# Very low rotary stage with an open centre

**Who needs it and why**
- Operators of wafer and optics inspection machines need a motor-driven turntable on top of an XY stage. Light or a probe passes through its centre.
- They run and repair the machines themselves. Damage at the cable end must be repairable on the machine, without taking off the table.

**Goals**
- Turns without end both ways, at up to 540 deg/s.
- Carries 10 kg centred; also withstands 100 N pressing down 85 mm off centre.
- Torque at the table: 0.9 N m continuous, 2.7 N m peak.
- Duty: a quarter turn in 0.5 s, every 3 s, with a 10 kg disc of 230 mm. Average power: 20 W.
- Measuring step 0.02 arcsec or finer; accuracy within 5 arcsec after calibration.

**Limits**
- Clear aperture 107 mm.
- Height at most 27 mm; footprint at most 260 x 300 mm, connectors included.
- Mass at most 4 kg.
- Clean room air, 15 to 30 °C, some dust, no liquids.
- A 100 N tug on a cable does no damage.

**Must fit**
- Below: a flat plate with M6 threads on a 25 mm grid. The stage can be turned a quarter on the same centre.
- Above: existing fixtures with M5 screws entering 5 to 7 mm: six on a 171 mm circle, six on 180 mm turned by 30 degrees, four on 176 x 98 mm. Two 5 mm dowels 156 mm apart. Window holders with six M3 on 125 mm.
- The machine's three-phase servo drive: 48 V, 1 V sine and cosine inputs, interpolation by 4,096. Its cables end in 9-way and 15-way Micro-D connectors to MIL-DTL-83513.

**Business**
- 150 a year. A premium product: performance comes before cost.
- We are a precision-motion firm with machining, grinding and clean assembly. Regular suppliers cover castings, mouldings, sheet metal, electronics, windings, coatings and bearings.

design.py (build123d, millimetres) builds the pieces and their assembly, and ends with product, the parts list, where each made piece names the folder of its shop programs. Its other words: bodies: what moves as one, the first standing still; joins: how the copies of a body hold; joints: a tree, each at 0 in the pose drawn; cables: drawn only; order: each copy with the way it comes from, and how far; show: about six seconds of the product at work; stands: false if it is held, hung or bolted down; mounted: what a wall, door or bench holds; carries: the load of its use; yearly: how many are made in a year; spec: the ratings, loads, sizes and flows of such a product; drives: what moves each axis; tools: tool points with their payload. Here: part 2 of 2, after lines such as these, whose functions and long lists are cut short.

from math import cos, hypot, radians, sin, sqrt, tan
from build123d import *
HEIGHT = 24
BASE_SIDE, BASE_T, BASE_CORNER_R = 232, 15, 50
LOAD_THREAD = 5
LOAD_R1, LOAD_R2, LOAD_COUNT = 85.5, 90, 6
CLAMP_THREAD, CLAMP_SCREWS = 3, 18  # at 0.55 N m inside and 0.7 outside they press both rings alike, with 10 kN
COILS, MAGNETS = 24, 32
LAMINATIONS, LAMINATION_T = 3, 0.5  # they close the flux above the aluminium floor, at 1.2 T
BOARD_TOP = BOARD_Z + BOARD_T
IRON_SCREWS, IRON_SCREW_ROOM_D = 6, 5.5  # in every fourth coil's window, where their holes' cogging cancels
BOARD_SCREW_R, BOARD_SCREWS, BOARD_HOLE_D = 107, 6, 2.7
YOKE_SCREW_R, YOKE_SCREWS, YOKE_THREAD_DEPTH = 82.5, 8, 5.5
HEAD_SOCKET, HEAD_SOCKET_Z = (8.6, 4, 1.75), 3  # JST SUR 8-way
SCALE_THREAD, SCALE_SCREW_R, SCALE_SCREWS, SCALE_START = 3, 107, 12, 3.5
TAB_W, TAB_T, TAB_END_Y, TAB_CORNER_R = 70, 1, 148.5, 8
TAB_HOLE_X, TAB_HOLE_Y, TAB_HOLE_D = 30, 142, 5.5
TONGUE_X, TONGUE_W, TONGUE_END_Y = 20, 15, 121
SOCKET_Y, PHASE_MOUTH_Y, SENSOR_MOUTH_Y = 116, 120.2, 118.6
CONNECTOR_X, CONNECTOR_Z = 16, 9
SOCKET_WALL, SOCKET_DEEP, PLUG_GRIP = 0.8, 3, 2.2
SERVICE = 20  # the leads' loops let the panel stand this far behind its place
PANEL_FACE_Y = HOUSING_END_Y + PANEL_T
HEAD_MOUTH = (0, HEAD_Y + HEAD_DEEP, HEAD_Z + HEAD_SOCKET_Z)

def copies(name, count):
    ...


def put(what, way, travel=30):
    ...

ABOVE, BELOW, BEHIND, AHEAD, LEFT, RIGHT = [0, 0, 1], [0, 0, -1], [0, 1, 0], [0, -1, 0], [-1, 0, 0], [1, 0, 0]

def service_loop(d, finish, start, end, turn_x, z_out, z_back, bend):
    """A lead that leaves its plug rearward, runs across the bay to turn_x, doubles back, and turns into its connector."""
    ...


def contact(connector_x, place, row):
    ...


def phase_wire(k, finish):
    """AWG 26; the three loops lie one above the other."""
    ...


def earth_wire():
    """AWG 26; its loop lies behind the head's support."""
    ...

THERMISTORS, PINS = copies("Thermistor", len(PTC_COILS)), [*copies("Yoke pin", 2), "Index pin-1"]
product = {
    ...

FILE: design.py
    # Supply, from a servo drive in a cabinet of its own, which holds the fuse, the current limit, the stop circuit that cuts the phases
    # 0.5 s after it has told the drive to brake, and the relay, delivered with each stage, that shorts them if the 48 V fail:
    #   48 V bus, 2.5 A peak: motor connector - three phase wires - phase plug - coil board - 24 coils in star
    #   earth: motor connector - earth wire - lug on the base
    #   5 V, 0.1 A: feedback connector - head lead - head plug - readhead, which returns sine, cosine and index
    #   5 V, 0.03 A: feedback connector - sensor lead - sensor plug - three Hall latches with pull-ups, which return 5 V logic to the drive's Hall inputs
    #   over-temperature input: feedback connector - sensor lead - three PTC thermistors in series, one bonded to a winding of each phase
    # There is no brake, and no wire crosses the joint.
    "cables": [
        *[phase_wire(k, colour) for k, colour in enumerate(("red plastic", "white plastic", "black plastic"))],
        earth_wire(),
        # The sensor lead is seven wires and the head lead four pairs, of AWG 32; each is drawn as one bundle
        service_loop(1.1, "grey plastic", (TONGUE_X, SENSOR_MOUTH_Y + PLUG_GRIP, BOARD_TOP + 1.5), contact(CONNECTOR_X, 2, 1), 6.5, 10.8, 8.7, 3.7),
        service_loop(1.2, "black plastic", (0, HEAD_MOUTH[1] + PLUG_GRIP, HEAD_MOUTH[2] + HEAD_SOCKET[2] / 2), contact(CONNECTOR_X, -2, -1), 22.5, 13.6, 6.7, 4.4),
    ],
    "order": [
        {"put": ["Base-1"]},
        *[put(name, ABOVE) for name in copies("Return lamination", LAMINATIONS)],
        put(copies("Lamination screw", IRON_SCREWS), ABOVE),
        {"group": "coil unit", "steps": [
            {"put": ["Coil board-1"]},
            put(["Phase socket-1", "Sensor socket-1"], ABOVE),
            put(copies("Coil", COILS), BELOW),
            put(THERMISTORS, BELOW),
            put("Lower insulator-1", BELOW),
            put("Upper insulator-1", ABOVE)]},
        put("@coil unit", ABOVE),
        put(copies("Coil screw", BOARD_SCREWS), ABOVE),
        put(["Bearing outer ring-1", "Bearing inner ring-1"], ABOVE),
        put("Outer clamp-1", ABOVE),
        put(copies("Outer clamp screw", CLAMP_SCREWS), BELOW),
        {"group": "magnet ring", "steps": [
            {"put": ["Magnet yoke-1"]},
            put("Magnet comb-1", BELOW),
            put(copies("Magnet", MAGNETS), BELOW)]},
        {"group": "rotor", "steps": [
            {"put": ["Table-1"]},
            put(PINS, BELOW),
            put("@magnet ring", BELOW),
            put(copies("Yoke screw", YOKE_SCREWS), BELOW),
            put("Scale ring-1", BELOW),
            put(copies("Scale screw", SCALE_SCREWS), BELOW)]},
        # The rotor is held by its aperture and let down level on a screw jack under the hub, against the magnets' pull,
        # which then keeps it seated while the stage is turned over. The table is centred in the hub's play, against a dial gauge
        # on the scale ring, before the inner clamp is drawn tight; the scale is centred on its taper after that.
        put("@rotor", ABOVE),
        put("Inner clamp-1", BELOW),
        put(copies("Inner clamp screw", CLAMP_SCREWS), BELOW),
        {"group": "head", "steps": [
            {"put": ["Head support-1"]},
            put("Readhead-1", ABOVE),
            put(copies("Head screw", 2), ABOVE)]},
        put("@head", BEHIND),
        put(copies("Support screw", 2), ABOVE),
        {"group": "panel", "steps": [
            {"put": ["Connector panel-1"]},
            put(["Motor connector-1", "Feedback connector-1"], BEHIND),
            put(copies("Jackpost", 4), BEHIND),
            put(copies("Jackpost nut", 4), AHEAD)]},
        # The connectors' leads come crimped to lug and plugs. These are fitted through the open back of the bay while the panel
        # stands off on its loops; then the panel closes it.
        put("Earth lug-1", BEHIND, 12),
        put("Earth screw-1", ABOVE),
        put(["Phase plug-1", "Sensor plug-1", "Head plug-1"], BEHIND, SERVICE),
        put("@panel", BEHIND, SERVICE),
        put(copies("Panel screw", 2), BEHIND),
        put("Head cover-1", BEHIND, 40),
        put(copies("Cover screw", 2), ABOVE),
        put("Rear tab-1", ABOVE),
        put(copies("Tab screw", 2), ABOVE),
    ],
    "show": [
        {"move": {"theta": 90}, "seconds": 0.9},
        {"move": {"theta": 180}, "seconds": 0.9},
        {"move": {"theta": -180}, "seconds": 3, "steady": True},
        {"move": {"theta": 0}, "seconds": 1.4},
    ],
    "carries": [{"on": ["Table-1"], "newtons": 100}],
    "stands": False,
    "mounted": ["Base-1"],
    "spec": {
        "size": [BASE_SIDE, BASE_SIDE / 2 + TAB_END_Y, HEIGHT],
        "grams": 3300,
        "mates": [["Table-1", f"PCD {2 * LOAD_R1:g}"], ["Table-1", f"PCD {2 * LOAD_R2:g}"], ["Table-1", f"M{LOAD_THREAD}"]],
        "volts": 48,
        "watts": 20,
        "loads": [{"on": "Table-1", "newtons": 100, "way": [0, 0, -1], "at": [LOAD_R1, 0, HEIGHT]}, {"joint": "theta", "newton_metres": 2.7},
                  {"on": "Rear tab-1", "newtons": 100, "way": [0, 0, 1], "at": [0, TAB_HOLE_Y, BASE_T]},
                  {"on": "Feedback connector-1", "newtons": 100, "way": [0, 1, 0], "at": [CONNECTOR_X, PANEL_FACE_Y, CONNECTOR_Z]}],
    },
}
